**Kick-off: benchtop three-axis dispensing gantry for two-component adhesive**

Our customer rents assembly equipment to contract manufacturers. Each unit goes to a new site every few months, meets untrained hands and new adhesives, and must be ready again the same day. We plan 200 a year.

**Work**
- Moulded housings up to 540 x 230 mm and 100 mm tall; part and fixture weigh up to 10 kg.
- A 1.2 mm bead round a 500 x 190 mm land. At one end its centre runs 8 mm from an upright wall 35 mm tall.
- Strokes of at least 600 mm across, 500 mm front to back and 110 mm vertically.
- 500 mm/s in the plane, 200 mm/s vertically; position repeats within 0.1 mm.
- The vertical axis carries 5 kg of extra tooling besides the dispensing head.

**Adhesive**
- 2:1 twin cartridges of 170 ml: bores 25 and 35.5 mm, centres 34 mm apart, M14 x 1 nose.
- Up to 8 bar in the barrels; shots within 0.02 ml.
- Adhesive touches only throw-away parts. Cartridge and mixer change without tools.
- Mixed adhesive warms as it reacts; slow its cure during short pauses.

**Site**
- Indoor bench, 15 to 35 °C, with dust and drips. 230 V single phase, 400 W. No compressed air.
- Everything, moving parts included, stays within 1,300 wide x 1,000 deep x 950 mm high, plugs and leads apart. At most 100 kg, moved by lift trolley.
- The user's cell provides guarding. Emergency stop to ISO 13850, electrical equipment to IEC 60204-1. The head must not fall on a stop or power cut.
- A technician reaches the electronics from above, on the bench.

We have machining, sheet-metal, welding and assembly shops. Outside suppliers cover castings, mouldings, extrusions, grinding, coatings, circuit boards and catalogue motion parts.

**Design reasoning**

## What the bead and the cartridge ask for

Reaching 500 mm/s within 50 mm takes 0.5² / (2 x 0.05) = 2.5 m/s². The two bores have 1,481 mm² together, so 8 bar needs 0.8 x 1,481 = 1,185 N. Piston lips and guides add perhaps 95 N: 1,280 N, the largest force any drive must give. It belongs inside the head, not in the axes.

The 35 mm wall decides how the head stands. A mixer holder 20 mm across, upright over a needle shorter than the wall, strikes it at 8 mm.

## Choosing the layout

| Question | Taken | Alternative, and why it loses |
|---|---|---|
| Front-to-back motion | Fixed bridge, moving table: about 17 kg with the load | Moving bridge: about 32 kg with its head, and a second moving cable chain |
| Table support | Two guides, 512 mm apart | One central guide: 10 kg placed 250 mm off centre rolls it with 25 N·m |
| Vertical drive | Ball screw, 10 mm lead | Belt on a 19.1 mm pulley: about 134 N of head and tooling needs 1.28 N·m to hold, more than a 1 N·m brake |
| Dosing force | Motor and screw | Air cylinder: 63 mm bore at 6 bar, and the site has no air |
| Head attitude | Leaning 30°, needle bent plumb | Upright: the holder meets the wall |

The lean has a price. At the right end of travel the head's top passes in front of the right post and stands up to 126 mm outside it.

## Four axes, force against need

| Axis | Needed | Available |
|---|---|---|
| Y, table | 17 kg x 2.5 + about 15 N friction = 58 N | 110 N running; 110 x 9.55 mm = 1.05 N·m from a 2 N·m motor |
| X, carriage | about 20 kg x 2.5 + 15 = 65 N | 110 N, same motor |
| Z, head | 134 N weight + 13.7 kg x 2.5 + about 10 N friction = 178 N | 330 N; 330 x 10 / (2π x 0.9) = 0.58 N·m |
| Dose | 1,280 N | 1,500 N running, 2,000 N at stall |

X and Y use 20-tooth, 3 mm pitch pulleys, 60 mm a turn, so 500 mm/s is 500 rpm.

The Y motor turns a 10 mm cross shaft near its middle, which pulls one belt in each bed. The two lengths in torsion are 251 and 261 mm, so both sides wind up almost alike. A clamp coupling joins the shaft's two lengths: it squares the table, and the gap between them lets the motor belt through.

The Z motor's spring brake holds 1 N·m x 2π / 0.010 m = 628 N, ignoring friction, against 134 N.

The beam's 3 mm top and bottom walls alone give about 1.7 million mm⁴. With 20 kg at mid-span of 1,000 mm the sag is about 0.03 mm.

## A press that fits on the slide

A 0.32 N·m closed-loop stepper drives a ball screw of 4 mm lead through a 5:1 gearbox and a 1:1 belt. Stall force is 2π x 0.32 x 5 x 0.8 / 0.004 = 2,010 N; three quarters of that is usable while running. A 4:1 gearbox would leave 1,206 N, short of 1,280. A full step moves 4 / 1,000 mm, or 0.006 ml.

The screw lies midway between the push rods. The larger piston pulls the resultant 5.7 mm off it, 11.5 N·m at stall, which a 15 mm miniature rail takes.

The thrust acts 45 mm in front of the middle of an 8 mm spine. Alone, the spine would bow 5.6 mm over 400 mm at stall. Two 8 x 30 mm side bars make it a channel, and the bow falls to about 0.15 mm while the screwed joints hold. That has to be worked out: at stall the cartridge seat levers its three M5 screws with 2,010 x 41 / 8 = 10,300 N.

## Keeping adhesive off the machine

Resin and hardener meet only in a throw-away mixer that ends in a throw-away needle. A dry stainless sleeve round it screws onto the cartridge's nose by hand. The aluminium block outside the sleeve is a water jacket. Pump, radiator, fan and tank ride on the same slide, so no hose passes through the X cable chain.

To change a cartridge, run the pusher back, pull the needle, unscrew the sleeve, slacken two knobs and lift the hood off. Two M6 screws in curved slots allow ±5° of tilt, to bring a bent needle plumb.

## Making 200 a year

| Pieces | Material | Process, and what it asks |
|---|---|---|
| Sides, cross members, beds, strips, saddles, posts, beam, Z housing | 6063-T6 | Extruded: constant sections; rail seats milled afterwards |
| Fascia, X cover | 6063-T6 | Extruded; openings cut afterwards |
| Cross tube | 6063-T6 | Sawn tube |
| Carriage, slide, bearing seats, belt fittings, end plates, fixture plate, head plates and blocks | 6061-T6 | Milled: open pockets, few set-ups |
| Side bars | 6061-T6 | Sawn flat bar |
| Buffer posts, tube plugs | 6061-T6 | Turned |
| Decks, supply plates, caps, lids, Z cover, clamp plate, hood | 5052-H32 | Laser-cut; hood folded |
| Tray, rear panel | DC01 steel | Laser-cut; rear panel folded |
| Chain bracket, display case | S235 steel | Laser-cut, folded |
| Flags, bearing retainer | 304 stainless | Laser-cut; flags folded |
| Rods, discs, sleeve | 303 stainless | Turned |
| Cross shaft, extension | Hardened shaft steel | Sawn ground stock |
| Controller board | FR4 | Etched and populated |

The beds alone use 2 x 0.788 x 200 = 315 m of section a year, enough to carry a die. Rails, screws, motors, belts, bearings, drivers, supplies and safety relay are bought.

## Leads, assembly and the same-day turnaround

Head leads rise inside the left post, run along the beam and enter a chain bending at about 51 mm radius. A slack loop then follows the Z stroke.

The electronics go on the tray first, then beds and cross shaft. A sleeve backs each bearing's inner ring while the shaft is pressed in. The Y belts are clamped in the open beds before the saddles cover them. Then come sides, posts, beam, carriage, Z unit and head. Dowels in the ends of beam and Z housing enter one round hole and one slot, so a small error in their distance does not jam them.

With the table at its front stop, four screws free the middle deck over controller, relay and drivers, and four more the rear part of the right side deck over the two supplies. Both lift out, as their front edges lie 2 mm behind the fixture plate. A side deck in one piece would reach under the table, with six screws and the rear panel to take off. A strip of sponge rubber closes each seam against drips. Each supply stands on a plate that is screwed down from above; screwed straight to the tray, it could be freed only from underneath. Covers shield the X, Y and Z rails from drips, and polyurethane buffers end every powered stroke.

## Check against the brief

| Target | Verdict |
|---|---|
| Housing 540 x 230, land 500 x 190 | Met: 700 x 260 plate; the whole land is in reach |
| 100 mm tall parts | Met: 128 mm under the raised needle, 116 at 25° lean |
| Bead 8 mm from a 35 mm wall | Met on the left: the holder needs 3 mm, 6 at 25° lean |
| Strokes 600 / 500 / 110 | Met: 700 / 600 / 130, the last 112 once its lower buffer has its spacer |
| 500 and 200 mm/s | Met by the force sums; prove on the first unit |
| Repeats within 0.1 mm | To be tested: a full step is 0.3 mm, so it rests on microstepping |
| 10 kg on table, 5 kg extra on Z | 10 kg met: 58 N needed of 110, plate sag about 0.2 mm; 5 kg missed: drive and brake carry it, but no clear mounting face is laid out for the extra tooling. The head plate must gain a bare, tapped face; its place and the load on the Z guide have to be worked out |
| Cartridge, 8 bar | Cartridge fits; 8 bar missed as a limit, as a blocked mixer lets it rise to 13.6. Reaching 8 bar is to be tested: 1,500 N against 1,280 by the sums, but friction and the motor's torque at speed are estimates |
| Shots within 0.02 ml | To be tested; step 0.006 ml, but full barrels swell 0.9 ml at 4 bar: the precharge for each fill level has to be worked out |
| Clean machine, tool-free change | Met while the pistons seal; the O-ring on the nose is thrown away with the cartridge |
| Slower cure in pauses | To be tested; a radiator cannot cool below room temperature, and if that is too warm the loop needs a chiller |
| 230 V, 400 W | Not shown: supplies rated 350 + 50 W output draw about 450 W fully loaded, at 88% efficiency. The drivers' currents must be capped to suit; draw at the plug to be tested |
| No compressed air | Met |
| Dust and drips | To be tested: only covers and the guide blocks' wipers protect the rails, and the base has open air slots, which must gain filters; its heat at 35 °C has to be worked out with them |
| 1,300 x 1,000 x 950 | Met: about 1,182 x 900 x 846 over all travels |
| 100 kg | About 76 kg estimated, perhaps 83 built; weigh the first. Lift trolley not provided for: 26 mm is free under the base, and lifting points must be added |
| Stop and electrical standards | To be tested: two-channel relay with manual reset; the axes' run-on while the motor supply discharges has to be worked out |
| Head does not fall | Met: 628 N against 134 |
| Electronics from above | Met: four screws open controller, relay and drivers, and four more the two supplies, which are themselves screwed down from above |
| 200 a year | Processes chosen for it; not costed |
| Ready again the same day | To be tested: time a move with untrained hands |

Weak spots still open:
- At peak, pretension apart, the X belt pulls 160 N on its motor's own shaft and the Y motor's belt 150 N, where catalogues allow about 75 N. Both pulleys must gain an outboard bearing; then the motors' bearings need a life test.
- At stall the dosing belt carries about 150 N, all it is good for. The driver must trip quickly.
- On its lower buffer the needle would be 2 mm below the plate's surface, 14 at 25° lean. Only software protects it; an 18 mm spacer must go under the buffer, which leaves 112 mm of stroke.
- The needle stops 40 mm short of the plate's right edge.
- On the needle's right, a 35 mm wall must stand about 30 mm away.
## An open door and a blocked mixer

The cell's door switch plugs into a four-pin socket on the fascia. Its two contacts lie in series with the emergency stop's, one in each channel of the relay; without them, opening the door would stop nothing. With nothing plugged in, the relay stays out.

A blocked mixer lets the press stall at 2,010 / 1,481 = 1.36 N/mm²: 13.6 bar in barrels meant for 8, which may burst. A load cell behind the dose screw's thrust bearings must stop and reverse the motor at 1,280 N. Its seat under the belt box's floor, its amplifier and its lead have to be worked out, and the overshoot has to be tested. If only the hardener's outlet clogs, 1,280 N is still 26 bar on its 491 mm², so its push rod needs a second cell. The difference between the two cells must limit the resin's side, where 1,280 N alone is 13 bar.

The model that follows has neither the load cells nor the tooling face yet, nor the outboard bearings, spacer, filters and lifting points. All must be in before its release.

design.py (build123d, millimetres) builds the pieces and their assembly, and ends with product, the parts list, where each made piece names the folder of its shop programs. Its other words: bodies: what moves as one, the first standing still; joins: how the copies of a body hold; joints: a tree, each at 0 in the pose drawn; stops: copies that meet at the end of a range; couples: gears, screws, belts and cables; followers: pushed along until they touch; cables: drawn only; order: each copy with the way it comes from, and how far; show: about six seconds of the product at work; beside: lies by the product; edge: stands at a table's edge; carries: the load of its use; yearly: how many are made in a year; spec: the ratings, loads, sizes and flows of such a product; drives: what moves each axis; tools: tool points with their payload. Part 1 of 5:

FILE: design.py
"""Benchtop three-axis dispensing gantry with a leaning two-component cartridge head."""

import math

from build123d import *


UP, DOWN, FRONT, BACK, LEFT, RIGHT = (0, 0, 1), (0, 0, -1), (0, -1, 0), (0, 1, 0), (-1, 0, 0), (1, 0, 0)
CUT = Mode.SUBTRACT


def both(width, middle=0):
    return middle - width / 2, middle + width / 2


def square(width, height=None):
    return [(a, b) for a in both(width) for b in both(height or width)]


# ---- Standard faces
PITCH = {3: 0.5, 4: 0.7, 5: 0.8, 6: 1, 8: 1.25}  # ISO metric coarse
CLEAR = {3: 3.4, 4: 4.5, 5: 5.5, 6: 6.6, 8: 9}  # ISO 273 medium
COUNTERBORE = {3: 6.5, 4: 8, 5: 10, 6: 11}
DRILL_POINT, LEAD_IN, PRESS = 0.3, 0.5, 0.02  # PRESS: seats of bearings and dowels, under size
NEMA23_W, NEMA23_PILOT, NEMA23_HOLES, NEMA23_HOLE_D, NEMA23_T = 57, 38.1, square(47.14), 5.1, 5  # NEMA 23 flange
BELT_SHIFT = (-1.5, 7)  # a motor's slots: outward to tension a short belt, inward to lift it over a flange
CLINCH_HOLE, STUD_HOLE, STUD_L = {3: 4.2, 4: 5.4}, 4, 16  # self-clinching nuts and M4 studs
PIN_D, PIN_L, SLIP = 4, 16, 0.03  # ISO 2338 pins: half pressed into one piece, half a slip fit in the other
PIN_SLOT_L, PIN_SLOT_W = 5, 4.05  # takes the second pin of a pair that stands in the end of an extrusion
NEMA17_W, NEMA17_PILOT, NEMA17_HOLES = 42, 22, square(31)  # NEMA 17 flange
RAIL_W, RAIL_PITCH, GUIDE_H, BLOCK_HOLES = 15, 60, 28, square(26)  # HGR15 rail, HGH15CA block
MINI_RAIL_H, MINI_PITCH, MINI_GUIDE_H, MINI_HOLES = 10, 40, 16, square(25)  # MGN15H
SHOULDER, SHOULDER_H = (-RAIL_W / 2 - 2.5, -RAIL_W / 2), 3  # the milled edge that a rail is laid against, from its middle
RAIL_COUNTERBORE, BLOCK_SUNK = {4: (7.5, 5.3), 3: (6, 4.5)}, {4: 4.5, 3: 3.5}  # by screw size; screws end 0.5 short of a block's floor
B6000, B708, B688 = (10, 26, 8), (8, 22, 7), (8, 16, 5)  # ISO 15 bearings: bore, outside, width
SEAT_D = {B6000: B6000[1] - PRESS, B708: B708[1] - PRESS, B688: B688[1] - PRESS / 2}  # N7; M7 for the thin ring
SHIM_T, END_FLOAT = 0.2, 1  # the shim on a 708 pair is picked 0.05 over the gap that is measured; a screw's far end floats in its 688
THRUST_STACK = 2 * B708[2] + SHIM_T
TEETH, BELT_PITCH, PULLEY_D, FLANGE_D, BELT_W, BELT_BACK_D = 20, 3, 18.34, 24, 15, 21  # HTD 3M
BELT_T = (BELT_BACK_D - PULLEY_D) / 2
PULLEY_W, HUB_D, HUB_L, SET_SCREW_Z, FLAT = 18, 18, 8, -13, 0.5
BALL_SCREW_D, NUT_D, NUT_FLANGE_T, NUT_HOLES, Z_NUT_L, DOSE_NUT_L = 12, 24, 10, square(22.6), 48.5, 40  # SFS1210 and SFU1204 nuts, PCD 32
SCREW_END_D = 6  # the M8 x 1 locknut passes over it
NUT_SEAT_D = NUT_D + 0.5  # the nut finds its screw's line before it is tightened
FAN_W, FAN_T, FAN_HOLES = 80, 25, square(71.5)  # 80 mm fan
DSUB_SCREWS, DSUB_SHELL = both(25), (19.3, 10.7)  # IEC 60807-3 D-sub, shell E

X_RANGE, Y_RANGE, Z_RANGE, TILT_RANGE, DOSE_RANGE = (-50, 650), (0, 600), (-130, 0), (-5, 5), (-10, 116)
Z_LEAD, DOSE_LEAD, DOSE_RATIO = 10, 4, 5  # the ball screws' leads and the single stage of the dose gearbox

# ---- Base; heights from the bench
BASE_W, BASE_Z, DECK_L, DECK_Z, DECK_T, REAR_Y, SKIN_T, SEAM = 1000, 26, 800, 140, 3, 420, 1.5, 0.5
SIDE_T, SIDE_RIM, SIDE_LEDGE, LEDGE_T = 8, 12, 28, 5
CROSS_Y, CROSS_Z, CROSS_H, CROSS_W, CROSS_FLANGE, CROSS_WEB = (-300, 20, 360), 32, 60, 18, 14, 6
CROSS_L = BASE_W - 2 * SIDE_T
CROSS_BOLT_Z = (CROSS_FLANGE / 2, CROSS_H - CROSS_FLANGE / 2)
WAY_X, WAY_D = (-140, -70, 70, 140, 400, 440), 22  # cable ways in the cross members
TRAY_SCREW_X, FOOT_X = (-360, -120, 120, 360), both(900)
DECK_SCREW_Y, DECK_SCREW_IN, BED_DECK_SCREW_Y = (-385, -180, 0, 385), 20, (-240, 0, 240)
HATCH_Y, SEAL_T, FRONT_DECK_SCREW_Y = -163, 2, (-360, BED_DECK_SCREW_Y[0])  # behind this seam the decks lift out over the electrics
FRONT_ENDS, REAR_ENDS = (SEAM - DECK_L / 2, HATCH_Y - SEAL_T), (HATCH_Y, DECK_L / 2 - SEAM)
FRONT_ROWS, REAR_ROWS = (BED_DECK_SCREW_Y[:1], DECK_SCREW_Y[:2]), (BED_DECK_SCREW_Y[1:], DECK_SCREW_Y[2:])  # a side deck's screws, along its bed and its side
END_SCREW_Z, CAP_SCREW_Y = (50, 115), 15
RISER_AT, RISER_SLOT, SIGNAL_WAY_Y = (367, 111), (32, 24), 342  # cable way from the base into each post
FASCIA = [(0, DECK_Z), (-20, DECK_Z), (-62, 118), (-62, 97), (-55, 91), (-55, BASE_Z), (0, BASE_Z)]
FASCIA_T, FASCIA_RIB, FASCIA_PORTS = 3, 11, [(-47, 34), (-54, 103), (-11, 132)]
FASCIA_FACE = FASCIA[5][0]
SLOPE = math.degrees(math.atan2(FASCIA[1][1] - FASCIA[2][1], FASCIA[1][0] - FASCIA[2][0]))
ON_SLOPE = Pos(0, *FASCIA[1]) * Rot(SLOPE, 0, 0) * Pos(0, -25, 0)
CONTROL_X = [225 + 61 * k for k in range(4)]  # reset, purge, stop, start
BUTTON_X, STOP_X, BUTTON_D, STOP_D = CONTROL_X[:2] + CONTROL_X[3:], CONTROL_X[2], 16, 22  # IEC 60947-5-1 bodies, in holes 0.5 over
ROCKER_X, ROCKER_HOLE, DSUB_X, DSUB_HOLE, SWITCH_Z = (268, 345), (27, 21), -357, (20, 11.4), 57
DOOR_X = 200  # socket for the cell's door switch, in a hole like a button's
INLET_AT, INLET_HOLE, INLET_SCREWS, BASE_FAN_AT = (400, 112), (48, 28), both(60), (-120, 84)

# ---- Electrics on the tray
DRIVER_X, DRIVER_Y, DRIVER_H, DRIVER_SCREWS = (-140, -70, 0, 70, 140), 130, 76, both(112)
MOTOR_SUPPLY_AT, MOTOR_SUPPLY_HOLES = (400, 200), square(50, 150)
LOGIC_SUPPLY_AT, LOGIC_SUPPLY_HOLES = (370, -110), [(0, y) for y in both(55)]
MOTOR_SUPPLY_FEET, LOGIC_SUPPLY_FEET = square(126, 150), [(47, -27.5), (47, 27.5), (-34, 55.5)]  # the supplies' plates are screwed down here from above
SUPPLY_HEAD_WAY = 10  # in the tray, for the heads of the screws that hold a supply on its plate
RELAY_AT, RELAY_SCREWS = (150, -110), both(60)
TRAY_EARTH, REAR_EARTH, MEMBER_EARTH_X, FASCIA_EARTH = (350, 394), (300, 94.5), 370, (310, FASCIA_PORTS[0][0] + FASCIA_RIB / 2, FASCIA_PORTS[0][1])
EARTH_PAD_D, EARTH_FAN = 16, (145, 180, 215, 325, 360)  # metal left bare of its coat at each earth point; how the tags leave the tray's stud
TAG_T, TOOTHED_T, NUT_T, WASHER_T = 0.8, 0.5, 3.2, 0.8  # M4
BOARD_AT, BOARD_SIZE, BOARD_T, BOARD_HOLES, STANDOFF_D, STANDOFF_H = (-20, -110), (150, 100), 1.6, square(140, 90), 4.2, 8
BOARD_PLUGS = {**{name: (-48 + 24 * k, 42) for k, name in enumerate(("dose", "pump", "z", "y", "x"))},
               **{name: (-48 + 24 * k, -42) for k, name in enumerate(("pendant", "dose home", "purge", "start"))},
               **{name: (-64, 27 - 18 * k) for k, name in enumerate(("z home", "display", "x home", "y home"))},
               **{name: (-40 + 16 * k, 27) for k, name in enumerate(("head fan", "brake", "base fan", "probe"))}, "supply": (64, 24), "relay": (64, -18)}

# ---- Y axis; across from a bed's middle, heights from its floor
BED_X, BED_Z, BED_W, BED_FLOOR, BED_WALL, BED_LEDGE_W, BED_END_T = both(512), 100, 80, 8, 4, 128, 6
BED_L, BED_OPENING, BED_DECK_SCREWS, BED_SCREWS = DECK_L - 2 * BED_END_T, 102, both(116), (-32, 20)
SIDE_DECK = (BED_OPENING / 2, BASE_W / 2 - BED_X[1] - SIDE_RIM - SEAM)
BED_END_SCREWS, BED_SCREW_COUNT = [(s, -BED_FLOOR / 2) for s in both(60)], len(BED_SCREWS) * len(CROSS_Y)
STRIP_W, STRIP_TOP, STRIP_H, STRIP_T, STRIP_LIP = 100, 62, 8, 3, 10
STRIP_SCREWS = both(STRIP_W - STRIP_LIP)
Y_RAIL_S, Y_RAIL_Y, Y_RAIL_L, Y_BELT_S, Y_SENSOR_S, Y_BUFFER_Z = -14, -20, 730, 20, 34, 44
SHAFT_Y, SHAFT_Z, SHAFT_ENDS, Y_IDLER_Y = 374, 17.5, (-278, 288), -360
SHAFT_WAY_D = FLANGE_D + 1  # in a bed's walls: passes the press's anvil, and then a pulley
SPLIT_X, SPLIT_GAP, SPLIT_COUPLING_L = 60, 4, 32  # the motor belt passes through the gap; the coupling sets both saddles level
PILLOW_T, PILLOW_L, PILLOW_H, PILLOW_SCREWS = 10, 40, 50, both(30)
Y_MOTOR_OFF, Y_LOOP_X = (-72, -21), 15  # from the cross shaft
SHAFT_PULLEY_X, COLLAR_SCREW = (BED_X[0] + Y_BELT_S, BED_X[1] + Y_BELT_S, Y_LOOP_X), 4.5
COLLAR_X = (BED_X[0] + Y_RAIL_S + PILLOW_T / 2, BED_X[1] + Y_RAIL_S - PILLOW_T / 2)
SHAFT_FLAT_X = [x + SET_SCREW_Z for x in SHAFT_PULLEY_X[:2]] + [Y_LOOP_X - SET_SCREW_Z, COLLAR_X[0] + COLLAR_SCREW, COLLAR_X[1] - COLLAR_SCREW]
SADDLE_Y, SADDLE_L, SADDLE_H, SADDLE_STEM, SADDLE_W, SADDLE_RISER, SADDLE_WING = -320, 128, 40, 70, 128, 12, (15, 24)
SADDLE_SCREWS, SADDLE_BLOCKS, SADDLE_RELIEF = square(SADDLE_W - SADDLE_RISER, 112), both(66), 9
SADDLE_SUNK, CLAMP_SUNK = 8.5, 7
TABLE_SIZE, TABLE_T, TABLE_Y, TABLE_GRID = (700, 260), 8, -295, 50
DOWEL_D, TABLE_DOWELS = 6, [(x, -75) for x in both(450)]
TABLE_END_HOLES = [(x, -108) for x in both(2 * BED_X[1] + SADDLE_W - SADDLE_RISER)]
WORK_AT, WORK_SIZE, WORK_H = (-27, -12), (536, 224), 26
LAND_AT, LAND_SIZE = (-3, 6), (500, 188)  # the rib that takes the bead

# ---- Belt fittings, switches and buffers of X and Y
FORK_W, FORK_GAP, FORK_NOSE, FORK_THROAT, FORK_TAIL, FORK_SCREWS, AXLE_D = 28, 19, 8, 15, 27, both(20), 5
CLAMP_L, CLAMP_W, CLAMP_T, CLAMP_HOLES, BELT_CAP_L, BELT_CAP_T = 40, 26, 6, square(24, 19), 34, 4
CLAMP_BLOCK_W, CLAMP_BLOCK_SCREWS = 29, both(20)
GROOVE_X, GROOVE_W, GROOVE_DEPTH = [BELT_PITCH * (k - 5.5) for k in range(12)], 2, 1.2  # six teeth of each end of an HTD 3M belt
SENSOR_SCREWS, SENSOR_AHEAD, FLAG_T, FLAG_SCREWS, FLAG_SCREW_Z = both(17), 14, 1, (-9, -17), 33
BUFFER_D, BUFFER_L, BUFFER_STUD, BUFFER_POST_D, BUFFER_POST_L, POST_STUD, TOMMY_D, TOMMY_Z = 10, 10, 6, 20, 60, 8, 4.2, 40

# ---- Bridge; the beam's sizes from the middle of its rail seat
POST_W, POST_D, POST_Y, POST_WALL, POST_SKIN = 28, 120, 300, 10, 4
POST_VOIDS = [(12, 31), (35, 85), (89, 115)]  # from the front face
POST_BOLTS = [(y, z) for y in (22, 100) for z in (66, 93, 120)]
POST_PINS = [(y, 44) for y, _ in POST_BOLTS[::3]]
POST_CAP_SCREWS = [(POST_WALL / 2, y) for y in (33, 87)]
TUBE_D, TUBE_WALL, TUBE_AT, PLUG_RIM = 35, 2, (22, 394), 2
PLUG_D = TUBE_D - 2 * TUBE_WALL - 0.4
DISPLAY_W, DISPLAY_H, DISPLAY_D, DISPLAY_T, DISPLAY_Y, DISPLAY_Z = 150, 78, 45, 3, 303, 335
DISPLAY_SIDE_SCREWS, DISPLAY_BACK_SCREWS = [(19, z) for z in both(40)], square(100, 40)
BEAM_Y, BEAM_Z, BEAM_H, BEAM_D, BEAM_WEB, BEAM_WALL, BEAM_LIP = 334, 497, 104, 86, 8, 3, 27
BEAM_TOP = BEAM_Z + BEAM_H / 2
POST_WAYS = [(SIGNAL_WAY_Y, RISER_AT[1]), (SIGNAL_WAY_Y, 280), (350, BEAM_Z), (376, 536)]  # cable holes
BEAM_BOLTS = [(y, z) for y in (14, 70) for z in both(88)]
BEAM_PINS = [(BEAM_WEB / 2, z) for z in both(80)]
POST_BEAM_PINS = [(0, BEAM_Y - POST_Y + y, BEAM_Z + z) for y, z in BEAM_PINS]
X_RAIL_L, X_RAIL_Z, X_PULLEY_X, X_BELT_Y, X_SENSOR_Z = 870, both(60), 465, -14, 16.5  # each rail has a buffer at either end
MOTOR_LID_X, MOTOR_LID_SCREWS, X_LEAD_Z, LEAD_HOLE = X_PULLEY_X - 4, square(50, 84), 31, 11
COVER_L, COVER_H, COVER_Z, COVER_OUT, COVER_T, COVER_BEVEL = 1036, 91, 494.5, 12, 2.5, (4, 9)
COVER_SCREW_X, FOOT_SCREW_X, COVER_SCREW_Z = 11, 23, both(24)
CARRIAGE_X, CARRIAGE_L, CARRIAGE_T, CARRIAGE_Z, CARRIAGE_BLOCKS = -300, 160, 10, (-57, 52), both(98)
EAR_W, EAR_T, EAR_OUT = 62, 8, 20
X_HOME, Y_HOME = CARRIAGE_X + X_RANGE[0] - CARRIAGE_L / 2 - SENSOR_AHEAD, SADDLE_Y + Y_RANGE[1] + SADDLE_L / 2 + SENSOR_AHEAD
EAR_SCREWS = [(x, z) for x in both(48) for z in (CARRIAGE_Z[0] + EAR_T / 2, CARRIAGE_Z[1] - EAR_T / 2)]
EAR_PINS = [(x, z) for x, (_, z) in zip(both(30), EAR_SCREWS)]
ANCHOR_L, ANCHOR_H, ANCHOR_SCREWS = 124, 12, both(110)  # its screws lie either side of the Z housing
ANCHOR_SCREW_Z = (PULLEY_D - ANCHOR_H) / 2
CHAIN_PITCH, CHAIN_H, CHAIN_W, CHAIN_CHEEK, CHAIN_PIN, CHAIN_X, CHAIN_Y = 20, 17, 40, 2, 5, -92, 348
CHAIN_LOWER, CHAIN_BEND, CHAIN_UPPER, CHAIN_END_SCREWS = 10, 8, 18, (16, 28)
CHAIN_LINKS = CHAIN_LOWER + CHAIN_BEND + CHAIN_UPPER
CHAIN_TURN = 180 / CHAIN_BEND
CHAIN_RISE = CHAIN_PITCH / math.sin(math.radians(CHAIN_TURN / 2))
CHAIN_END_X = CHAIN_X + CHAIN_PITCH * (CHAIN_LOWER - CHAIN_UPPER)
BRACKET_T, BRACKET_W, BRACKET_SCREWS = 3, 36, (-30, -52)
BRACKET_X, BRACKET_Z = CHAIN_END_X - sum(CHAIN_END_SCREWS) / 2 - CARRIAGE_X, BEAM_TOP + CHAIN_RISE

# ---- Z axis; x and y from the ball screw, heights from the bench
Z_AXIS_Y, Z_W, Z_WALL, Z_FRONT, Z_SEAT, Z_BACK, Z_BOTTOM, Z_TOP, Z_END_T = 224, 90, 6, -19, 52, 62, 356, 679, 10
Z_BACK_SCREWS, Z_WALL_SCREWS = [(x, 57) for x in both(60)], [(x, -10) for x in both(Z_W - Z_WALL)]
Z_PINS = [(x, Z_BACK_SCREWS[0][1]) for x in both(Z_W - 2 * Z_WALL)]
Z_KEY_Z = 660  # a screw in the left wall closes the key's way to the coupling
Z_COVER_W, Z_COVER_T, Z_COVER_SCREWS = 58, 2, both(44)
Z_RAIL_L, Z_RAIL_Z, Z_BUFFER_AT, Z_SENSOR_X = 270, 495, (-21, 19), 32
SUPPORT_W, SUPPORT_Z, SUPPORT_T, SUPPORT_SCREWS, RETAINER_T, RETAINER_SCREWS = 52, 632, 18, both(32), 2, both(34)
SLIDE_Z, SLIDE_L, SLIDE_W, SLIDE_T, SLIDE_FRONT, SLIDE_WEB, SLIDE_BLOCKS = 559, 126, 76, 8, -22, 28, both(63)
SLIDE_BACK, Z_HOME = Z_SEAT - GUIDE_H, SLIDE_Z + SLIDE_L / 2 + SENSOR_AHEAD
SLIDE_UPPER_SCREWS = [(x, z) for x in both(SLIDE_W - SLIDE_T) for z in (55, 39, 23)]
SLIDE_LOWER_SCREWS = [(x, z) for x in both(SLIDE_W - SLIDE_T) for z in (-35, -51)]

# ---- Head plate and cooler; x and z from the middle of the slide
PLATE_T, PLATE_TOP, PLATE_BOTTOM, PLATE_LEFT, PLATE_RIGHT, PLATE_SHOULDER = 8, 63, -137, -49, 188, 46
PLATE_HOLES = [(x, -15) for x in both(84)]
COOLER_AT, RADIATOR_T, RADIATOR_H, TANK_X = (-87, -27), 30, 92, 24
PUMP_Z, PUMP_MOUNT_W, PUMP_MOUNT_H, PUMP_MOUNT_SCREWS, PUMP_SCREWS, PUMP_H = 31, 46, 33, both(14), both(34), 27

# ---- Dosing head; u across the barrel, y from the plane of its rods, w along it from the level of the needle's tip
HEAD_X, HEAD_Z, LEAN = -334, 304, 30
SPINE_Y, SPINE_T, SPINE_WIDTH, SPINE_W = 41, 8, 110, (96, 514)
HEAD_Y = Z_AXIS_Y + SLIDE_FRONT - PLATE_T - SPINE_T - SPINE_Y
PIVOT, PIVOT_D, TILT_SCREW_R = (22, 240), 8, (60, 125)
BAR_W, BAR_H, BAR_L, BAR_U, BAR_MIDDLE = 8, 30, 414, both(98), sum(SPINE_W) / 2  # with the spine, a channel that takes the dosing thrust
BAR_SCREWS = (*both(390), *both(270), *both(110))
SCREW_U, ROD_D, ROD_L, ROD_STUDS, DISC_T = -11, 8, 175, (7, 10), 13
ROD_U = both(34, SCREW_U)
BARREL_OD, BARREL_BORE, BARREL_BEAD, CARTRIDGE_L, CARTRIDGE_FLOOR = (28, 40), (25, 35.5), 1.5, 129, 3  # 2:1 twin cartridge
NOSE_U, NOSE_D, NOSE_PITCH, NOSE_THREAD, NOSE_L, SEAL_DOWN = -14, 14, 1, 7.5, 15, 11.5  # M14 x 1, and a spigot for the mixer
PISTON_T, PISTON_FLOOR, DISC_D = 8, 2.5, (21, 31)  # each disc holds in its piston's cup by an O-ring, and so draws it back
GRIP_CORD, GRIP_D, GRIP_W, GRIP_UP, VENT_D, VENT_R = 2, (18, 28), 2.65, 3, 2, 6  # ISO 3601 grooves
FRAME_U, FRAME_FRONT, FRAME_SCREWS, THRUST_SCREWS = (-40, 36), -20, (-30, 25), (-30, -2.5, 25)
HOLDER_U, HOLDER_FRONT, SEAT_T, YOKE_T, YOKE_W, KNOB_U, HOOD_L = (-54, 41), -22, 16, 12, (137, 190), -48, 112
HOOD_LIFT = 8  # with its knobs slack the hood lifts so far and comes off to the right
GUIDE_W, GUIDE_T, THRUST_T, GUIDE_HOLES, PUSHER_HOLE_U = 262, 14, 20, (-34, -7, 20), -20
DOSE_STOP_AT, DOSE_STOP_L, NUT_SUNK = (-30, 12), 20, 3
PUSHER_W, PUSHER_L, PUSHER_U, SHOE_T = 448, 52, (-44, 30), 8
SHOE_RIGHT, DOSE_SENSOR_Y, DOSE_LEAD_W, DOSE_FLAG_SCREWS = 26, 32, 488, both(12)  # the home switch stands inside the right side bar
DOSE_HOME = PUSHER_W - DOSE_RANGE[0]
PUSHER_BACK = SPINE_Y - MINI_GUIDE_H - SHOE_T
PUSHER_SCREWS = [(SCREW_U + u, w) for u, w in square(50, 24)]
DOSE_RAIL_L, DOSE_RAIL_W, DOSE_BUFFER_AT, DOSE_BELT_SPAN, DOSE_BELT_W = 200, 390, (20, 8), 84, 22.5
DOSE_MOTOR_U = SCREW_U - DOSE_BELT_SPAN
BOX_U, BOX_D, BOX_H, BOX_FLOOR, BOX_WALL, LID_T = (-132, 48), 62, 33, 5, 3, 2
BOX_SCREWS, LID_SCREWS = [(SCREW_U + u, y) for u, y in square(36, 26)], [(u, y) for u in (-128, 42) for y in both(32)]
MIXER_U, MIXER_Y, MIXER_LEFT = (-50, 3), (-19, 18), -7
MIXER_END, NEEDLE_X = 30, -6  # block and nozzle end square to the barrel, so that the mixer draws straight out
MIXER_SCREWS, SLEEVE_D, SLEEVE_PLAY, SLEEVE_BORE = [(-38, 6), (-3, 12)], 17, 0.08, 8
GALLERY_AT, GALLERY_DEPTH, PORT_Z, PORT_DEPTH = (-25, -12), 49, (56, 81), (11, 25)  # coolant way
PROBE_AT, PROBE_L = (MIXER_U[0], -8, 84), 10
NOZZLE_D, NOZZLE_H, NOZZLE_FLATS, NOZZLE_CONE, NOZZLE_RIM = 20, 8, 17, 2, 2
SLEEVE_L, BELL_ROOM, NOZZLE_TAP = SPINE_W[0] + SEAT_T - 1 - MIXER_END, 17, 9
BELL_BORE, MIXER_BORE, ELEMENTS, ELEMENT_L = 10.6, 5, 16, 3.8
LUER_D, LUER_L, NEEDLE_HUB_L = (4, 4.48), 8, 15  # ISO 80369-7 slip taper, 6 %
NEEDLE_D, NEEDLE_BORE = 1.8, 1.4  # ISO 9626, 15 G
HOSE_D, TIE_W, TIE_T, TIE_AT = 10, 3.6, 1, (426, 487)

# ---- Where the units stand
BEDS = [Pos(x, 0, BED_Z) for x in BED_X]
SADDLES = [bed * Pos(0, SADDLE_Y, GUIDE_H) for bed in BEDS]
TABLE = Pos(0, TABLE_Y, BED_Z + GUIDE_H + SADDLE_H)
PANEL = Pos(0, -DECK_L / 2, 0)
SHAFT = Pos(0, SHAFT_Y, BED_Z + SHAFT_Z)
BEAM = Pos(0, BEAM_Y, BEAM_Z)
DISPLAY = Pos((DISPLAY_W - BASE_W) / 2, DISPLAY_Y, DISPLAY_Z)
CARRIAGE = BEAM * Pos(CARRIAGE_X, -GUIDE_H, 0)
COLUMN = Pos(CARRIAGE_X, Z_AXIS_Y, 0)
SLIDE = COLUMN * Pos(0, 0, SLIDE_Z)
PLATE = SLIDE * Pos(0, SLIDE_FRONT - PLATE_T, 0)
PUMP = PLATE * Pos(0, -PUMP_MOUNT_W / 2, PUMP_Z)
HEAD = Pos(HEAD_X, HEAD_Y, HEAD_Z) * Rot(0, LEAN, 0)
SEAT, BELT_BOX, PUSHER = HEAD * Pos(0, 0, SPINE_W[0]), HEAD * Pos(0, 0, SPINE_W[1]), HEAD * Pos(0, 0, PUSHER_W)
UPRIGHT = Rot(0, -LEAN, 0)  # the bench's directions, seen from the head
TO_RIGHT, TO_LEFT, TO_FRONT, TO_BACK, OVER = Rot(0, 90, 0), Rot(0, -90, 0), Rot(90, 0, 0), Rot(-90, 0, 0), Rot(180, 0, 0)
ALONG_Y = Rot(0, 0, 90)
STANDING = TO_FRONT * ALONG_Y


# ---- Features. Holes are given by their mouths and the way that these face.
def block(x, y, z, mode=Mode.ADD):
    with Locations((sum(x) / 2, sum(y) / 2, sum(z) / 2)):
        Box(abs(x[1] - x[0]), abs(y[1] - y[0]), abs(z[1] - z[0]), mode=mode)


def disc(d, z, at=((0, 0),), mode=Mode.ADD):
    with Locations(*[(x, y, sum(z) / 2) for x, y in at]):
        Cylinder(d / 2, abs(z[1] - z[0]), mode=mode)


def taper(d, z, mode=Mode.ADD):
    with Locations((0, 0, sum(z) / 2)):
        Cone(d[0] / 2, d[1] / 2, z[1] - z[0], mode=mode)


def hexagon(flats, z, mode=Mode.ADD):
    with BuildSketch(Plane.XY.offset(z[0])) as outline:
        RegularPolygon(flats / 2, 6, major_radius=False)
    extrude(outline.sketch, z[1] - z[0], mode=mode)


def pad(size, radius, z, at=((0, 0),), mode=Mode.ADD):
    with BuildSketch(Plane.XY.offset(z[0])) as outline:
        with Locations(*at):
            RectangleRounded(*size, radius)
    add(extrude(outline.sketch, z[1] - z[0], mode=Mode.PRIVATE), mode=mode)


def field(a, b, radius=0, mode=Mode.ADD):
    """A rectangle of a sketch, by its limits."""
    with Locations((sum(a) / 2, sum(b) / 2)):
        if radius:
            RectangleRounded(abs(a[1] - a[0]), abs(b[1] - b[0]), radius, mode=mode)
        else:
            Rectangle(abs(a[1] - a[0]), abs(b[1] - b[0]), mode=mode)


def outline(corners, mode=Mode.ADD):
    turning = sum(a[0] * b[1] - a[1] * b[0] for a, b in zip(corners, corners[1:] + corners[:1]))
    Polygon(*(corners if turning > 0 else corners[::-1]), align=None, mode=mode)


def fold(plane, path, thickness, span):
    """Sheet along a middle line, bent at an inner radius of one thickness."""
    with BuildSketch(plane.offset(span[0])) as section:
        with BuildLine():
            FilletPolyline(*path, radius=1.5 * thickness)
        trace(line_width=thickness)
    extrude(section.sketch, span[1] - span[0], dir=plane.z_dir)


def seats(points, way, place=Pos()):
    return [place * Plane(Vector(point), z_dir=way).location for point in points]


def bore(points, way, d, depth, lead=0, point=False):
    with Locations(*seats(points, way)):
        disc(d, (-depth, 0), mode=CUT)
        if lead:
            taper((d, d + 2 * lead), (-lead, 0), CUT)
        if point:
            taper((0, d), (-depth - DRILL_POINT * d, -depth), CUT)


def clearance(points, way, m, depth, sunk=0):
    bore(points, way, CLEAR[m], depth)
    if sunk:
        bore(points, way, COUNTERBORE[m], sunk)


def countersunk(points, way, m, depth):
    bore(points, way, CLEAR[m], depth, lead=(2.24 * m - CLEAR[m]) / 2)  # ISO 10642 head


def tapped(points, way, m, depth, blind=True):
    bore(points, way, m, depth)
    if blind:
        bore(points, way, round(m - PITCH[m] + 0.01, 1), depth + 2 * PITCH[m], point=True)


def pin_seats(points, way):
    bore(points, way, PIN_D - PRESS, PIN_L / 2, LEAD_IN, point=True)


def pin_hole_and_slot(points, way, depth, lead=0):
    """A round hole for the first pin of a pair, and for the second a slot that points at it."""
    first, second = map(Vector, points)
    bore([first], way, PIN_D + SLIP, depth, lead)
    with BuildPart() as slot:
        with BuildSketch(Plane.XY.offset(-depth)):
            SlotOverall(PIN_SLOT_L, PIN_SLOT_W)
        extrude(amount=depth)
        if lead:
            with BuildSketch(Plane.XY.offset(-lead)):
                SlotOverall(PIN_SLOT_L + 2 * lead, PIN_SLOT_W + 2 * lead)
            mouth = extrude(amount=2 * lead, mode=Mode.PRIVATE)
            add(mouth.chamfer(lead, None, mouth.faces().sort_by(Axis.Z)[0].edges()))
    with Locations(Plane(second, x_dir=second - first, z_dir=way)):
        add(slot.part, mode=CUT)


def motor_slots(at, angle):
    """Cuts from a sketch the slots in which a NEMA 23 flange shifts toward the other pulley."""
    length = BELT_SHIFT[1] - BELT_SHIFT[0]
    with Locations(at), PolarLocations(sum(BELT_SHIFT) / 2, 1, angle, rotate=False):
        SlotCenterToCenter(length, NEMA23_PILOT + 0.2, angle, mode=CUT)
        with Locations(*NEMA23_HOLES):
            SlotCenterToCenter(length, CLEAR[4], angle, mode=CUT)


def rail_holes(length, pitch=RAIL_PITCH):
    count = (length - 20) // pitch + 1
    return [pitch * (k - (count - 1) / 2) for k in range(count)]


def spot(place, x=0, y=0, z=0):
    return (place * Pos(x, y, z)).position


def heading(place, way=UP):
    return spot(place, *way) - place.position


# ---- Base
def make_right_side():
    ledge_z = DECK_Z - DECK_T
    with BuildPart() as side:
        with BuildSketch(Plane.XZ.offset(DECK_L / 2)):
            field((-SIDE_T, 0), (BASE_Z, DECK_Z))
            field((-SIDE_RIM, 0), (ledge_z, DECK_Z))
            field((-SIDE_LEDGE, 0), (ledge_z - LEDGE_T, ledge_z))
            field((-20, 0), (BASE_Z, CROSS_Z - SKIN_T))  # shelf for the tray
        extrude(amount=-(DECK_L / 2 + REAR_Y - SKIN_T))
        with Locations(Pos(0, *RISER_AT) * TO_LEFT):
            pad(RISER_SLOT[::-1], 8, (0, SIDE_T), mode=CUT)
        bore([(0, SIGNAL_WAY_Y, RISER_AT[1])], RIGHT, LEAD_HOLE, SIDE_T)
        countersunk([(0, y, CROSS_Z + z) for y in CROSS_Y for z in CROSS_BOLT_Z], RIGHT, 8, SIDE_T)
        clearance([(0, POST_Y + y, z) for y, z in POST_BOLTS], RIGHT, 6, SIDE_T)
        bore([(0, POST_Y + y, z) for y, z in POST_PINS], RIGHT, DOWEL_D - PRESS, SIDE_T, LEAD_IN)
        tapped([(0, CAP_SCREW_Y - DECK_L / 2, z) for z in END_SCREW_Z], RIGHT, 4, SIDE_T, blind=False)
        tapped([(-DECK_SCREW_IN, y, ledge_z) for y in DECK_SCREW_Y], UP, 3, LEDGE_T, blind=False)
        tapped([(-SIDE_T / 2, REAR_Y - SKIN_T, z) for z in END_SCREW_Z], BACK, 4, 10)
    return side.part


def make_left_side():
    return mirror(make_right_side(), Plane.YZ)


def make_cross_member():
    with BuildPart() as member:
        with BuildSketch(Plane.YZ):
            field(both(CROSS_WEB), (0, CROSS_H))
            for z in CROSS_BOLT_Z:
                field(both(CROSS_W), both(CROSS_FLANGE, z))
        extrude(amount=CROSS_L / 2, both=True)
        bore([(x, -CROSS_WEB / 2, CROSS_H / 2) for x in WAY_X], FRONT, WAY_D, CROSS_WEB)
        clearance([(0, -CROSS_W / 2, z) for z in CROSS_BOLT_Z], FRONT, 5, CROSS_W)
        for x, way in zip(both(CROSS_L), (LEFT, RIGHT)):
            tapped([(x, 0, z) for z in CROSS_BOLT_Z], way, 8, 20)
        tapped([(x + s, 0, CROSS_H) for x in BED_X for s in BED_SCREWS], UP, 5, 10)
        tapped([(MEMBER_EARTH_X, 0, CROSS_H)], UP, 4, 8)
        tapped([(x, 0, 0) for x in TRAY_SCREW_X], DOWN, 4, 10)
        tapped([(x, 0, 0) for x in FOOT_X], DOWN, 8, 10.5)
    return member.part


def make_tray():
    with BuildPart() as tray:
        with BuildSketch():
            field(both(CROSS_L - 2 * SEAM), (2 - DECK_L / 2, REAR_Y - SKIN_T - SEAM), 3)
            with Locations((0, -220)), GridLocations(14, 0, 16, 1):
                SlotOverall(70, 5, rotation=90, mode=CUT)  # air inlet
        extrude(amount=-SKIN_T)
        clearance([(x, y) for x in TRAY_SCREW_X for y in CROSS_Y], UP, 4, SKIN_T)
        bore([TRAY_EARTH], UP, STUD_HOLE, SKIN_T)
        clearance([(x, y) for x in FOOT_X for y in CROSS_Y[::2]], UP, 8, SKIN_T)
        bore([(x, DRIVER_Y + y) for x in DRIVER_X for y in DRIVER_SCREWS], UP, CLINCH_HOLE[4], SKIN_T)
        for at, holes, feet in ((MOTOR_SUPPLY_AT, MOTOR_SUPPLY_HOLES, MOTOR_SUPPLY_FEET), (LOGIC_SUPPLY_AT, LOGIC_SUPPLY_HOLES, LOGIC_SUPPLY_FEET)):
            with Locations(at):
                bore(holes, UP, SUPPLY_HEAD_WAY, SKIN_T)
                bore(feet, UP, CLINCH_HOLE[4], SKIN_T)
        with Locations(RELAY_AT):
            bore([(0, y) for y in RELAY_SCREWS], UP, CLINCH_HOLE[4], SKIN_T)
        with Locations(BOARD_AT):
            bore(BOARD_HOLES, UP, STANDOFF_D, SKIN_T)
    return tray.part


def supply_plate(edges, ends, holes, m, feet):
    with BuildPart() as plate:
        with BuildSketch():
            field(edges, ends, 2)
        extrude(amount=SKIN_T)
        clearance(holes, DOWN, m, SKIN_T)
        clearance(feet, DOWN, 4, SKIN_T)
    return plate.part


def make_motor_supply_plate():
    return supply_plate(both(137), both(170), MOTOR_SUPPLY_HOLES, 4, MOTOR_SUPPLY_FEET)


def make_logic_supply_plate():
    return supply_plate((-41, 53), (-45, 62), LOGIC_SUPPLY_HOLES, 3, LOGIC_SUPPLY_FEET)


def make_motion_board():
    with BuildPart() as board:
        block(both(BOARD_SIZE[0]), both(BOARD_SIZE[1]), (0, BOARD_T))
        bore(BOARD_HOLES, DOWN, 3.2, BOARD_T)
    return board.part


def make_rear_panel():
    middle = SKIN_T / 2
    with BuildPart() as panel:
        path = [(-middle, BASE_Z), (-middle, DECK_Z - middle), (DECK_L / 2 + SEAM - REAR_Y, DECK_Z - middle)]
        fold(Plane.YZ, path, SKIN_T, both(BASE_W - 2 * (SIDE_RIM + SEAM)))
        block(both(BASE_W), (-SKIN_T, 0), (BASE_Z, DECK_Z - 5))
        with BuildSketch(Plane.XZ):
            with Locations(INLET_AT):
                RectangleRounded(*INLET_HOLE, 2)
            with Locations(BASE_FAN_AT), GridLocations(8, 0, 8, 1):
                SlotOverall(60, 5, rotation=90)
        extrude(amount=SKIN_T, mode=CUT)
        clearance([(x, 0, z) for x in both(BASE_W - SIDE_T) for z in END_SCREW_Z], BACK, 4, SKIN_T)
        clearance([(BASE_FAN_AT[0] + x, 0, BASE_FAN_AT[1] + z) for x, z in FAN_HOLES], BACK, 4, SKIN_T)
        bore([(INLET_AT[0] + x, 0, INLET_AT[1]) for x in INLET_SCREWS], BACK, CLINCH_HOLE[3], SKIN_T)
        bore([(REAR_EARTH[0], 0, REAR_EARTH[1])], BACK, STUD_HOLE, SKIN_T)
    return panel.part


def fascia_outline():
    with BuildSketch() as shape:
        outline(FASCIA)
        fillet([v for v in shape.vertices() if v.X < 0], 4)
    return shape.sketch


def make_fascia():
    skin = fascia_outline()
    room = offset(skin, -FASCIA_T)
    with BuildPart() as fascia:
        with BuildSketch(Plane.YZ):
            add(skin)
            add(room, mode=CUT)
            field((-FASCIA_T - 1, 0), (BASE_Z + FASCIA_T, DECK_Z - FASCIA_T), mode=CUT)
            with Locations(*FASCIA_PORTS):  # screw ribs
                Rectangle(FASCIA_RIB, FASCIA_RIB)
        extrude(amount=BASE_W / 2, both=True)
        with BuildSketch(Plane.XZ.offset(-FASCIA_FACE)):
            with Locations(*[(x, SWITCH_Z) for x in ROCKER_X]):
                RectangleRounded(*ROCKER_HOLE, 2.5)
            with Locations((DSUB_X, SWITCH_Z)):
                RectangleRounded(*DSUB_HOLE, 2.5)
        extrude(amount=-FASCIA_T, mode=CUT)
        tapped([(DSUB_X + x, FASCIA_FACE, SWITCH_Z) for x in DSUB_SCREWS], FRONT, 3, FASCIA_T, blind=False)
        bore([(DOOR_X, FASCIA_FACE, SWITCH_Z)], FRONT, BUTTON_D + 0.5, FASCIA_T)
        tapped([FASCIA_EARTH], BACK, 4, 8)
        with Locations(ON_SLOPE):
            bore([(x, 0) for x in BUTTON_X], UP, BUTTON_D + 0.5, FASCIA_T)
            bore([(STOP_X, 0)], UP, STOP_D + 0.5, FASCIA_T)
        for x, way in zip(both(BASE_W), (LEFT, RIGHT)):
            tapped([(x, y, z) for y, z in FASCIA_PORTS], way, 4, 9)
    return fascia.part


def make_fascia_cap():
    skin = fascia_outline()
    with BuildPart() as cap:
        with BuildSketch(Plane.YZ):
            add(skin)
            field((0, 2 * CAP_SCREW_Y), (BASE_Z, DECK_Z))
        extrude(amount=DECK_T / 2, both=True)
        clearance([(DECK_T / 2, y, z) for y, z in FASCIA_PORTS + [(CAP_SCREW_Y, z) for z in END_SCREW_Z]], RIGHT, 4, DECK_T)
    return cap.part


def deck(edges, screws, ends):
    with BuildPart() as panel:
        with BuildSketch():
            field(edges, ends, 1)
        extrude(amount=-DECK_T)
        countersunk(screws, UP, 3, DECK_T)
    return panel.part


def between_beds(ends, rows):
    return deck(both(2 * BED_X[1] - BED_OPENING), [(x, y) for x in both(2 * (BED_X[1] - BED_DECK_SCREWS[1])) for y in rows], ends)


def make_middle_deck():
    """It lifts out between the cover strips."""
    return between_beds(REAR_ENDS, BED_DECK_SCREW_Y[1:])


def make_front_deck():
    return between_beds(FRONT_ENDS, FRONT_DECK_SCREW_Y)


def beside_bed(ends, rows):
    """From the middle of the bed beside it."""
    side = BASE_W / 2 - BED_X[1]
    screws = [(BED_DECK_SCREWS[1], y) for y in rows[0]] + [(side - DECK_SCREW_IN, y) for y in rows[1]]
    return deck(SIDE_DECK, screws, ends)


def make_right_front_side_deck():
    return beside_bed(FRONT_ENDS, FRONT_ROWS)


def make_left_front_side_deck():
    return mirror(make_right_front_side_deck(), Plane.YZ)


def make_right_rear_side_deck():
    """It lifts out over the supplies."""
    return beside_bed(REAR_ENDS, REAR_ROWS)


def make_left_rear_side_deck():
    return mirror(make_right_rear_side_deck(), Plane.YZ)


# ---- Y axis
def make_y_bed():
    top = DECK_Z - DECK_T - BED_Z
    with BuildPart() as bed:
        with BuildSketch(Plane.XZ):
            field(both(BED_W + 2 * BED_WALL), (-BED_FLOOR, top))
            field(both(BED_LEDGE_W), (top - LEDGE_T, top))
            field(both(BED_OPENING - 2 * SEAM), (top, top + DECK_T))
            field(both(BED_W), (0, top + DECK_T), mode=CUT)
            field([Y_RAIL_S + s for s in SHOULDER], (0, SHOULDER_H))
        extrude(amount=BED_L / 2, both=True)
        tapped([(Y_RAIL_S, Y_RAIL_Y + y) for y in rail_holes(Y_RAIL_L)], UP, 4, BED_FLOOR, blind=False)
        tapped([(Y_SENSOR_S, Y_HOME + y) for y in SENSOR_SCREWS], UP, 3, BED_FLOOR, blind=False)
        tapped([(s, y, top) for s in BED_DECK_SCREWS for y in (FRONT_DECK_SCREW_Y[0], *BED_DECK_SCREW_Y)], UP, 3, LEDGE_T, blind=False)
        countersunk([(s, y) for s in BED_SCREWS for y in CROSS_Y], UP, 5, BED_FLOOR)
        countersunk([(Y_RAIL_S, SHAFT_Y + y, -BED_FLOOR) for y in PILLOW_SCREWS], DOWN, 4, BED_FLOOR)
        for s, way in zip(both(BED_W + 2 * BED_WALL), (LEFT, RIGHT)):
            bore([(s, SHAFT_Y, SHAFT_Z)], way, SHAFT_WAY_D, BED_WALL)
        bore([(BED_W / 2 + BED_WALL, Y_HOME, 8)], RIGHT, 9, BED_WALL)  # for the switch's lead
        for y, way in zip(both(BED_L), (FRONT, BACK)):
            tapped([(s, y, z) for s, z in BED_END_SCREWS], way, 4, 12)
    return bed.part


def make_bed_end():
    face = -BED_END_T / 2
    with BuildPart() as end:
        with BuildSketch(Plane.XZ):
            field(both(STRIP_W), (-BED_FLOOR - 2, STRIP_TOP), 1)
        extrude(amount=BED_END_T / 2, both=True)
        clearance([(s, face, z) for s, z in BED_END_SCREWS + [(Y_BELT_S, SHAFT_Z + z) for z in FORK_SCREWS]], FRONT, 4, BED_END_T)
        clearance([(s, face, STRIP_TOP - STRIP_H / 2) for s in STRIP_SCREWS], FRONT, 3, BED_END_T)
        tapped([(Y_RAIL_S, face, Y_BUFFER_Z)], FRONT, 4, BED_END_T, blind=False)
    return end.part


def make_cover_strip():
    with BuildPart() as strip:
        with BuildSketch(Plane.XZ):
            field(both(STRIP_W), (-STRIP_H, 0), 1)
            field(both(STRIP_W - 2 * STRIP_LIP), (-2 * STRIP_H, -STRIP_T), 2, CUT)
        extrude(amount=BED_L / 2, both=True)
        for y, way in zip(both(BED_L), (FRONT, BACK)):
            tapped([(s, y, -STRIP_H / 2) for s in STRIP_SCREWS], way, 3, 8)
    return strip.part


def make_saddle():  # reaches round the cover strip
    top = SADDLE_WING[1]
    with BuildPart() as saddle:
        with BuildSketch(Plane.XZ):
            field(both(SADDLE_STEM), (0, top))
            field(both(SADDLE_W), (SADDLE_WING[0], SADDLE_H))
            field(both(SADDLE_W - 2 * SADDLE_RISER), (top, 2 * SADDLE_H), 1, CUT)
        extrude(amount=SADDLE_L / 2, both=True)
        with BuildSketch():  # passes over the idler and takes the clamp block
            field((Y_BELT_S - FORK_W / 2 - 1, SADDLE_W), (-SADDLE_L, CLAMP_L / 2 + 7), 5.5)
        extrude(amount=SADDLE_RELIEF, mode=CUT)
        clearance([(Y_RAIL_S + s, at + y, top) for at in SADDLE_BLOCKS for s, y in BLOCK_HOLES], UP, 4, top, sunk=SADDLE_SUNK)
        clearance([(Y_BELT_S, y, top) for y in CLAMP_BLOCK_SCREWS], UP, 4, top, sunk=CLAMP_SUNK)
        tapped([(s, y, SADDLE_H) for s, y in SADDLE_SCREWS], UP, 5, 10)
        tapped([(Y_SENSOR_S + s, SADDLE_L / 2, FLAG_SCREW_Z - GUIDE_H) for s in FLAG_SCREWS], BACK, 3, 6)
    return saddle.part


def make_fixture_plate():
    with BuildPart() as plate:
        with BuildSketch():
            RectangleRounded(*TABLE_SIZE, 2)
        extrude(amount=TABLE_T)
        countersunk([(x + s, SADDLE_Y - TABLE_Y + y, TABLE_T) for x in BED_X for s, y in SADDLE_SCREWS], UP, 5, TABLE_T)
        grid = [(TABLE_GRID * (i - 3.5), TABLE_GRID * (k - 1.5)) for i in range(8) for k in range(4)]
        tapped([(x, y, TABLE_T) for x, y in grid + TABLE_END_HOLES], UP, 5, TABLE_T, blind=False)
        bore([(x, y, TABLE_T) for x, y in TABLE_DOWELS], UP, DOWEL_D - PRESS, TABLE_T, LEAD_IN)
    return plate.part


def bearing_seat(point, way, bearing, wall, depth=None):
    bore([point], way, bearing[1] - 3, wall)
    bore([point], way, SEAT_D[bearing], depth or bearing[2], LEAD_IN)

def make_bearing_block():
    with BuildPart() as pillow:
        block(both(PILLOW_T), both(PILLOW_L), (0, PILLOW_H))
        bearing_seat((PILLOW_T / 2, 0, SHAFT_Z), RIGHT, B6000, PILLOW_T)
        tapped([(0, y, 0) for y in PILLOW_SCREWS], DOWN, 4, 10)
        for y, way in zip(both(PILLOW_L), (FRONT, BACK)):
            tapped([(0, y, Y_BUFFER_Z)], way, 4, 8)
    return pillow.part


def make_y_motor_plate():  # hooks over the rear cross member
    face, (motor_y, motor_z) = PILLOW_T / 2, Y_MOTOR_OFF
    member_y, member_z = CROSS_Y[2] - CROSS_W / 2 - SHAFT_Y, CROSS_Z - BED_Z - SHAFT_Z
    with BuildPart() as plate:
        with BuildSketch(Plane.YZ):
            front, foot = motor_y - 31, member_z + 1
            outline([(front, motor_z - 31), (member_y - 24, foot), (20, foot), (20, 18), (front, 18)])
            field((member_y, 40), (foot - 10, member_z + CROSS_H + 6), 5.5, CUT)
            motor_slots(Y_MOTOR_OFF, math.degrees(math.atan2(-motor_z, -motor_y)))
        extrude(amount=face, both=True)
        bearing_seat((-face, 0, 0), LEFT, B6000, PILLOW_T)
        tapped([(0, member_y, member_z + z) for z in CROSS_BOLT_Z], BACK, 5, 14)
    return plate.part


def shaft_length(left, right):
    d = B6000[0]
    with BuildPart() as shaft:
        with Locations(TO_RIGHT):
            disc(d, (left, right))
        chamfer(shaft.edges().filter_by(GeomType.CIRCLE), LEAD_IN)
        for x in SHAFT_FLAT_X:  # flats for the set screws
            if left < x < right:
                block(both(8, x), both(d), (d / 2 - FLAT, d), CUT)
    return shaft.part


def make_cross_shaft():
    return shaft_length(SHAFT_ENDS[0], SPLIT_X - SPLIT_GAP / 2)


def make_shaft_extension():
    return shaft_length(SPLIT_X + SPLIT_GAP / 2, SHAFT_ENDS[1])


def make_idler_fork():
    with BuildPart() as fork:
        with BuildSketch():
            field((-FORK_TAIL, FORK_NOSE), both(FORK_W))
            field((-FORK_THROAT, 2 * FORK_NOSE), both(FORK_GAP), mode=CUT)
        extrude(amount=SHAFT_Z, both=True)
        bore([(0, -FORK_W / 2, 0)], FRONT, AXLE_D - PRESS, FORK_W, LEAD_IN)
        tapped([(-FORK_TAIL, 0, z) for z in FORK_SCREWS], LEFT, 4, FORK_TAIL - FORK_THROAT, blind=False)
    return fork.part


def belt_grooves():
    with Locations(*[(x, 0) for x in GROOVE_X]):
        block(both(GROOVE_W), both(2 * CLAMP_W), (-GROOVE_DEPTH, 0), CUT)


def make_belt_cap():
    with BuildPart() as cap:
        block(both(BELT_CAP_L), both(CLAMP_W), (0, BELT_CAP_T))
        clearance(CLAMP_HOLES, DOWN, 3, BELT_CAP_T)
    return cap.part


def make_belt_clamp():
    with BuildPart() as clamp:
        block(both(CLAMP_L), both(CLAMP_W), (-CLAMP_T, 0))
        belt_grooves()
        tapped(CLAMP_HOLES, UP, 3, CLAMP_T, blind=False)
    return clamp.part


def make_clamp_block():  # closes a Y belt's clamp before the saddle goes on
    with BuildPart() as cap:
        block(both(CLAMP_L), both(CLAMP_BLOCK_W), (0, SADDLE_RELIEF))
        clearance([(x, y, SADDLE_RELIEF) for x, y in CLAMP_HOLES], UP, 3, SADDLE_RELIEF, sunk=BLOCK_SUNK[3])
        tapped([(x, 0, SADDLE_RELIEF) for x in CLAMP_BLOCK_SCREWS], UP, 4, SADDLE_RELIEF, blind=False)
    return cap.part


def make_home_flag():
    with BuildPart() as flag:
        fold(Plane.XY, [(-FLAG_T / 2, -22), (-FLAG_T / 2, 0), (-SENSOR_AHEAD - 6, 0)], FLAG_T, both(8, FLAG_SCREW_Z))
        block(both(12, -SENSOR_AHEAD), both(FLAG_T), (7, FLAG_SCREW_Z))
        clearance([(0, y, FLAG_SCREW_Z) for y in FLAG_SCREWS], RIGHT, 3, FLAG_T)
    return flag.part


def stud_profile(m, length, start=0, way=-1):
    """A threaded end with its chamfer and relief, from the axis at its tip to the shoulder."""
    root, relief = round(m / 2 - 0.7 * PITCH[m], 1), 1.5
    steps = [(0, length), (m / 2 - LEAD_IN, length), (m / 2, length - LEAD_IN), (m / 2, relief), (root, relief), (root, 0)]
    return [(r, start + way * z) for r, z in steps]


def make_buffer_post():  # the carriage's buffer meets its end
    with BuildPart() as post:
        with BuildSketch(Plane.XZ):
            outline(stud_profile(5, POST_STUD) + [(BUFFER_POST_D / 2, 0), (BUFFER_POST_D / 2, BUFFER_POST_L), (0, BUFFER_POST_L)])
        revolve(axis=Axis.Z)
        bore([(0, -BUFFER_POST_D / 2, TOMMY_Z)], FRONT, TOMMY_D, BUFFER_POST_D)  # for the pin that tightens it
    return post.part


# ---- Bridge
def post_profile(ways, idler_side):
    """From its inner front edge. Screws bear on the thick inner wall and are reached through the outer one."""
    seat_y = BEAM_Y - POST_Y
    with BuildPart() as post:
        with BuildSketch(Plane.XY.offset(BASE_Z)):
            field((0, POST_W), (0, POST_D), 1)
            for void in POST_VOIDS:
                field((POST_WALL, POST_W - POST_SKIN), void, 1, CUT)
            with Locations(*[(x, y) for x in (0, POST_W) for y in both(96, POST_D / 2)]):
                Rectangle(2, 2, mode=CUT)
        extrude(amount=BEAM_TOP - BASE_Z)
        with Locations(Pos(0, RISER_AT[0] - POST_Y, RISER_AT[1]) * TO_RIGHT):
            pad(RISER_SLOT[::-1], 8, (0, POST_WALL), mode=CUT)
        bore([(0, y - POST_Y, z) for y, z in ways], LEFT, LEAD_HOLE, POST_WALL)
        bolts = [(seat_y + y, BEAM_Z + z) for y, z in BEAM_BOLTS] + [TUBE_AT]
        tensioners = [(seat_y + X_BELT_Y, BEAM_Z + z) for z in FORK_SCREWS]
        for m, places in [(6, bolts)] + [(4, tensioners)] * idler_side:
            clearance([(0, y, z) for y, z in places], LEFT, m, POST_WALL)
            bore([(POST_W, y, z) for y, z in places], RIGHT, 11, POST_SKIN)
        if idler_side:
            tapped([(0, DISPLAY_Y - POST_Y + y, DISPLAY_Z + z) for y, z in DISPLAY_SIDE_SCREWS], LEFT, 4, POST_WALL, blind=False)
        tapped([(0, y, z) for y, z in POST_BOLTS], LEFT, 6, POST_WALL, blind=False)
        bore([(0, y, z) for y, z in POST_PINS], LEFT, DOWEL_D + SLIP, POST_WALL, LEAD_IN)
        pin_hole_and_slot(POST_BEAM_PINS, LEFT, POST_WALL, LEAD_IN)
        tapped([(0, seat_y - GUIDE_H, BEAM_Z + z) for z in X_RAIL_Z], LEFT, 5, POST_STUD + 2)
        tapped([(x, 0, COVER_Z + z) for x in (COVER_SCREW_X, FOOT_SCREW_X) for z in COVER_SCREW_Z], FRONT, 3, 9)
        tapped([(x, y, BEAM_TOP) for x, y in POST_CAP_SCREWS], UP, 3, 7)
    return post.part


def make_right_post():
    return post_profile(POST_WAYS[3:], False)


def make_left_post():
    return mirror(post_profile(POST_WAYS[:3], True), Plane.YZ)


GROMMET_AT, GROMMET_HOLE = (-17, RISER_AT[0] - POST_Y), (12, 32)


def make_right_post_cap():
    with BuildPart() as cap:
        with BuildSketch():
            field((0, POST_W), (0, POST_D), 1)
        extrude(amount=LID_T)
        clearance(POST_CAP_SCREWS, DOWN, 3, LID_T)
    return cap.part


def make_left_post_cap():
    blank = mirror(make_right_post_cap(), Plane.YZ)
    with BuildPart() as cap:
        add(blank)
        pad(GROMMET_HOLE, 4, (0, LID_T), [GROMMET_AT], CUT)
    return cap.part


def make_cross_tube():
    with BuildPart() as tube:
        with BuildSketch(Plane.YZ):
            Circle(TUBE_D / 2)
            Circle(TUBE_D / 2 - TUBE_WALL, mode=CUT)
        extrude(amount=BASE_W / 2 - PLUG_RIM, both=True)
    return tube.part


def make_tube_plug():  # bonded into the tube
    with BuildPart() as plug:
        disc(TUBE_D - 1, (0, PLUG_RIM))
        disc(PLUG_D, (0, 24))
        chamfer(plug.edges().sort_by(Axis.Z)[-1], 1)
        tapped([(0, 0, 0)], DOWN, 6, 17)
    return plug.part


def make_x_beam():
    inner = BEAM_H - 2 * BEAM_WALL
    with BuildPart() as beam:
        with BuildSketch(Plane.YZ):
            field((-BEAM_LIP, BEAM_D), both(BEAM_H), 1)
            field((-2 * BEAM_LIP, 0), both(inner), 1, CUT)
            field((BEAM_WEB, BEAM_D - BEAM_WALL), both(inner), 1, CUT)
            with Locations(*BEAM_BOLTS):  # screw ribs
                Rectangle(13, 13)
            field((-SHOULDER_H, 0), [X_RAIL_Z[0] + z for z in SHOULDER])
        extrude(amount=BASE_W / 2, both=True)
        with Locations(Pos(MOTOR_LID_X, BEAM_D, 0) * TO_FRONT):  # the motor goes in from behind
            pad((69, 61), 6, (0, BEAM_WALL), mode=CUT)
        bore([(X_PULLEY_X, 0, 0)], FRONT, NEMA23_PILOT, BEAM_WEB, LEAD_IN)
        tapped([(X_PULLEY_X + x, 0, z) for x, z in NEMA23_HOLES], FRONT, 4, BEAM_WEB, blind=False)
        tapped([(x, 0, z) for x in rail_holes(X_RAIL_L) for z in X_RAIL_Z], FRONT, 4, BEAM_WEB, blind=False)
        tapped([(X_HOME + x, 0, X_SENSOR_Z) for x in SENSOR_SCREWS], FRONT, 3, BEAM_WEB, blind=False)
        bore([(X_HOME, 0, X_LEAD_Z)], FRONT, LEAD_HOLE, BEAM_WEB)  # for the switch's lead
        tapped([(MOTOR_LID_X + x, BEAM_D, z) for x, z in MOTOR_LID_SCREWS], BACK, 3, BEAM_WALL, blind=False)
        tapped([(CHAIN_X - x, CHAIN_Y - BEAM_Y, BEAM_H / 2) for x in CHAIN_END_SCREWS], UP, 4, 8.5)
        for x, way in zip(both(BASE_W), (LEFT, RIGHT)):
            tapped([(x, y, z) for y, z in BEAM_BOLTS], way, 6, 17)
            pin_seats([(x, y, z) for y, z in BEAM_PINS], way)
    return beam.part


def cover_outline(inset, back):
    """The front cover's bevelled face, inset from its outside and closed at y = back."""
    y, (depth, height), half = inset - COVER_OUT, COVER_BEVEL, COVER_H / 2
    return [(back, half), (y + depth, half), (y, half - height), (y, height - half), (y + depth, -half), (back, -half)]


def make_x_cover():
    with BuildPart() as cover:
        with BuildSketch(Plane.YZ):
            outline(cover_outline(0, 0))
            outline(cover_outline(COVER_T, 1), CUT)
        extrude(amount=COVER_L / 2, both=True)
        clearance([(x, -COVER_OUT, z) for x in both(BASE_W + 2 * COVER_SCREW_X) for z in COVER_SCREW_Z], FRONT, 3, COVER_T)
    return cover.part
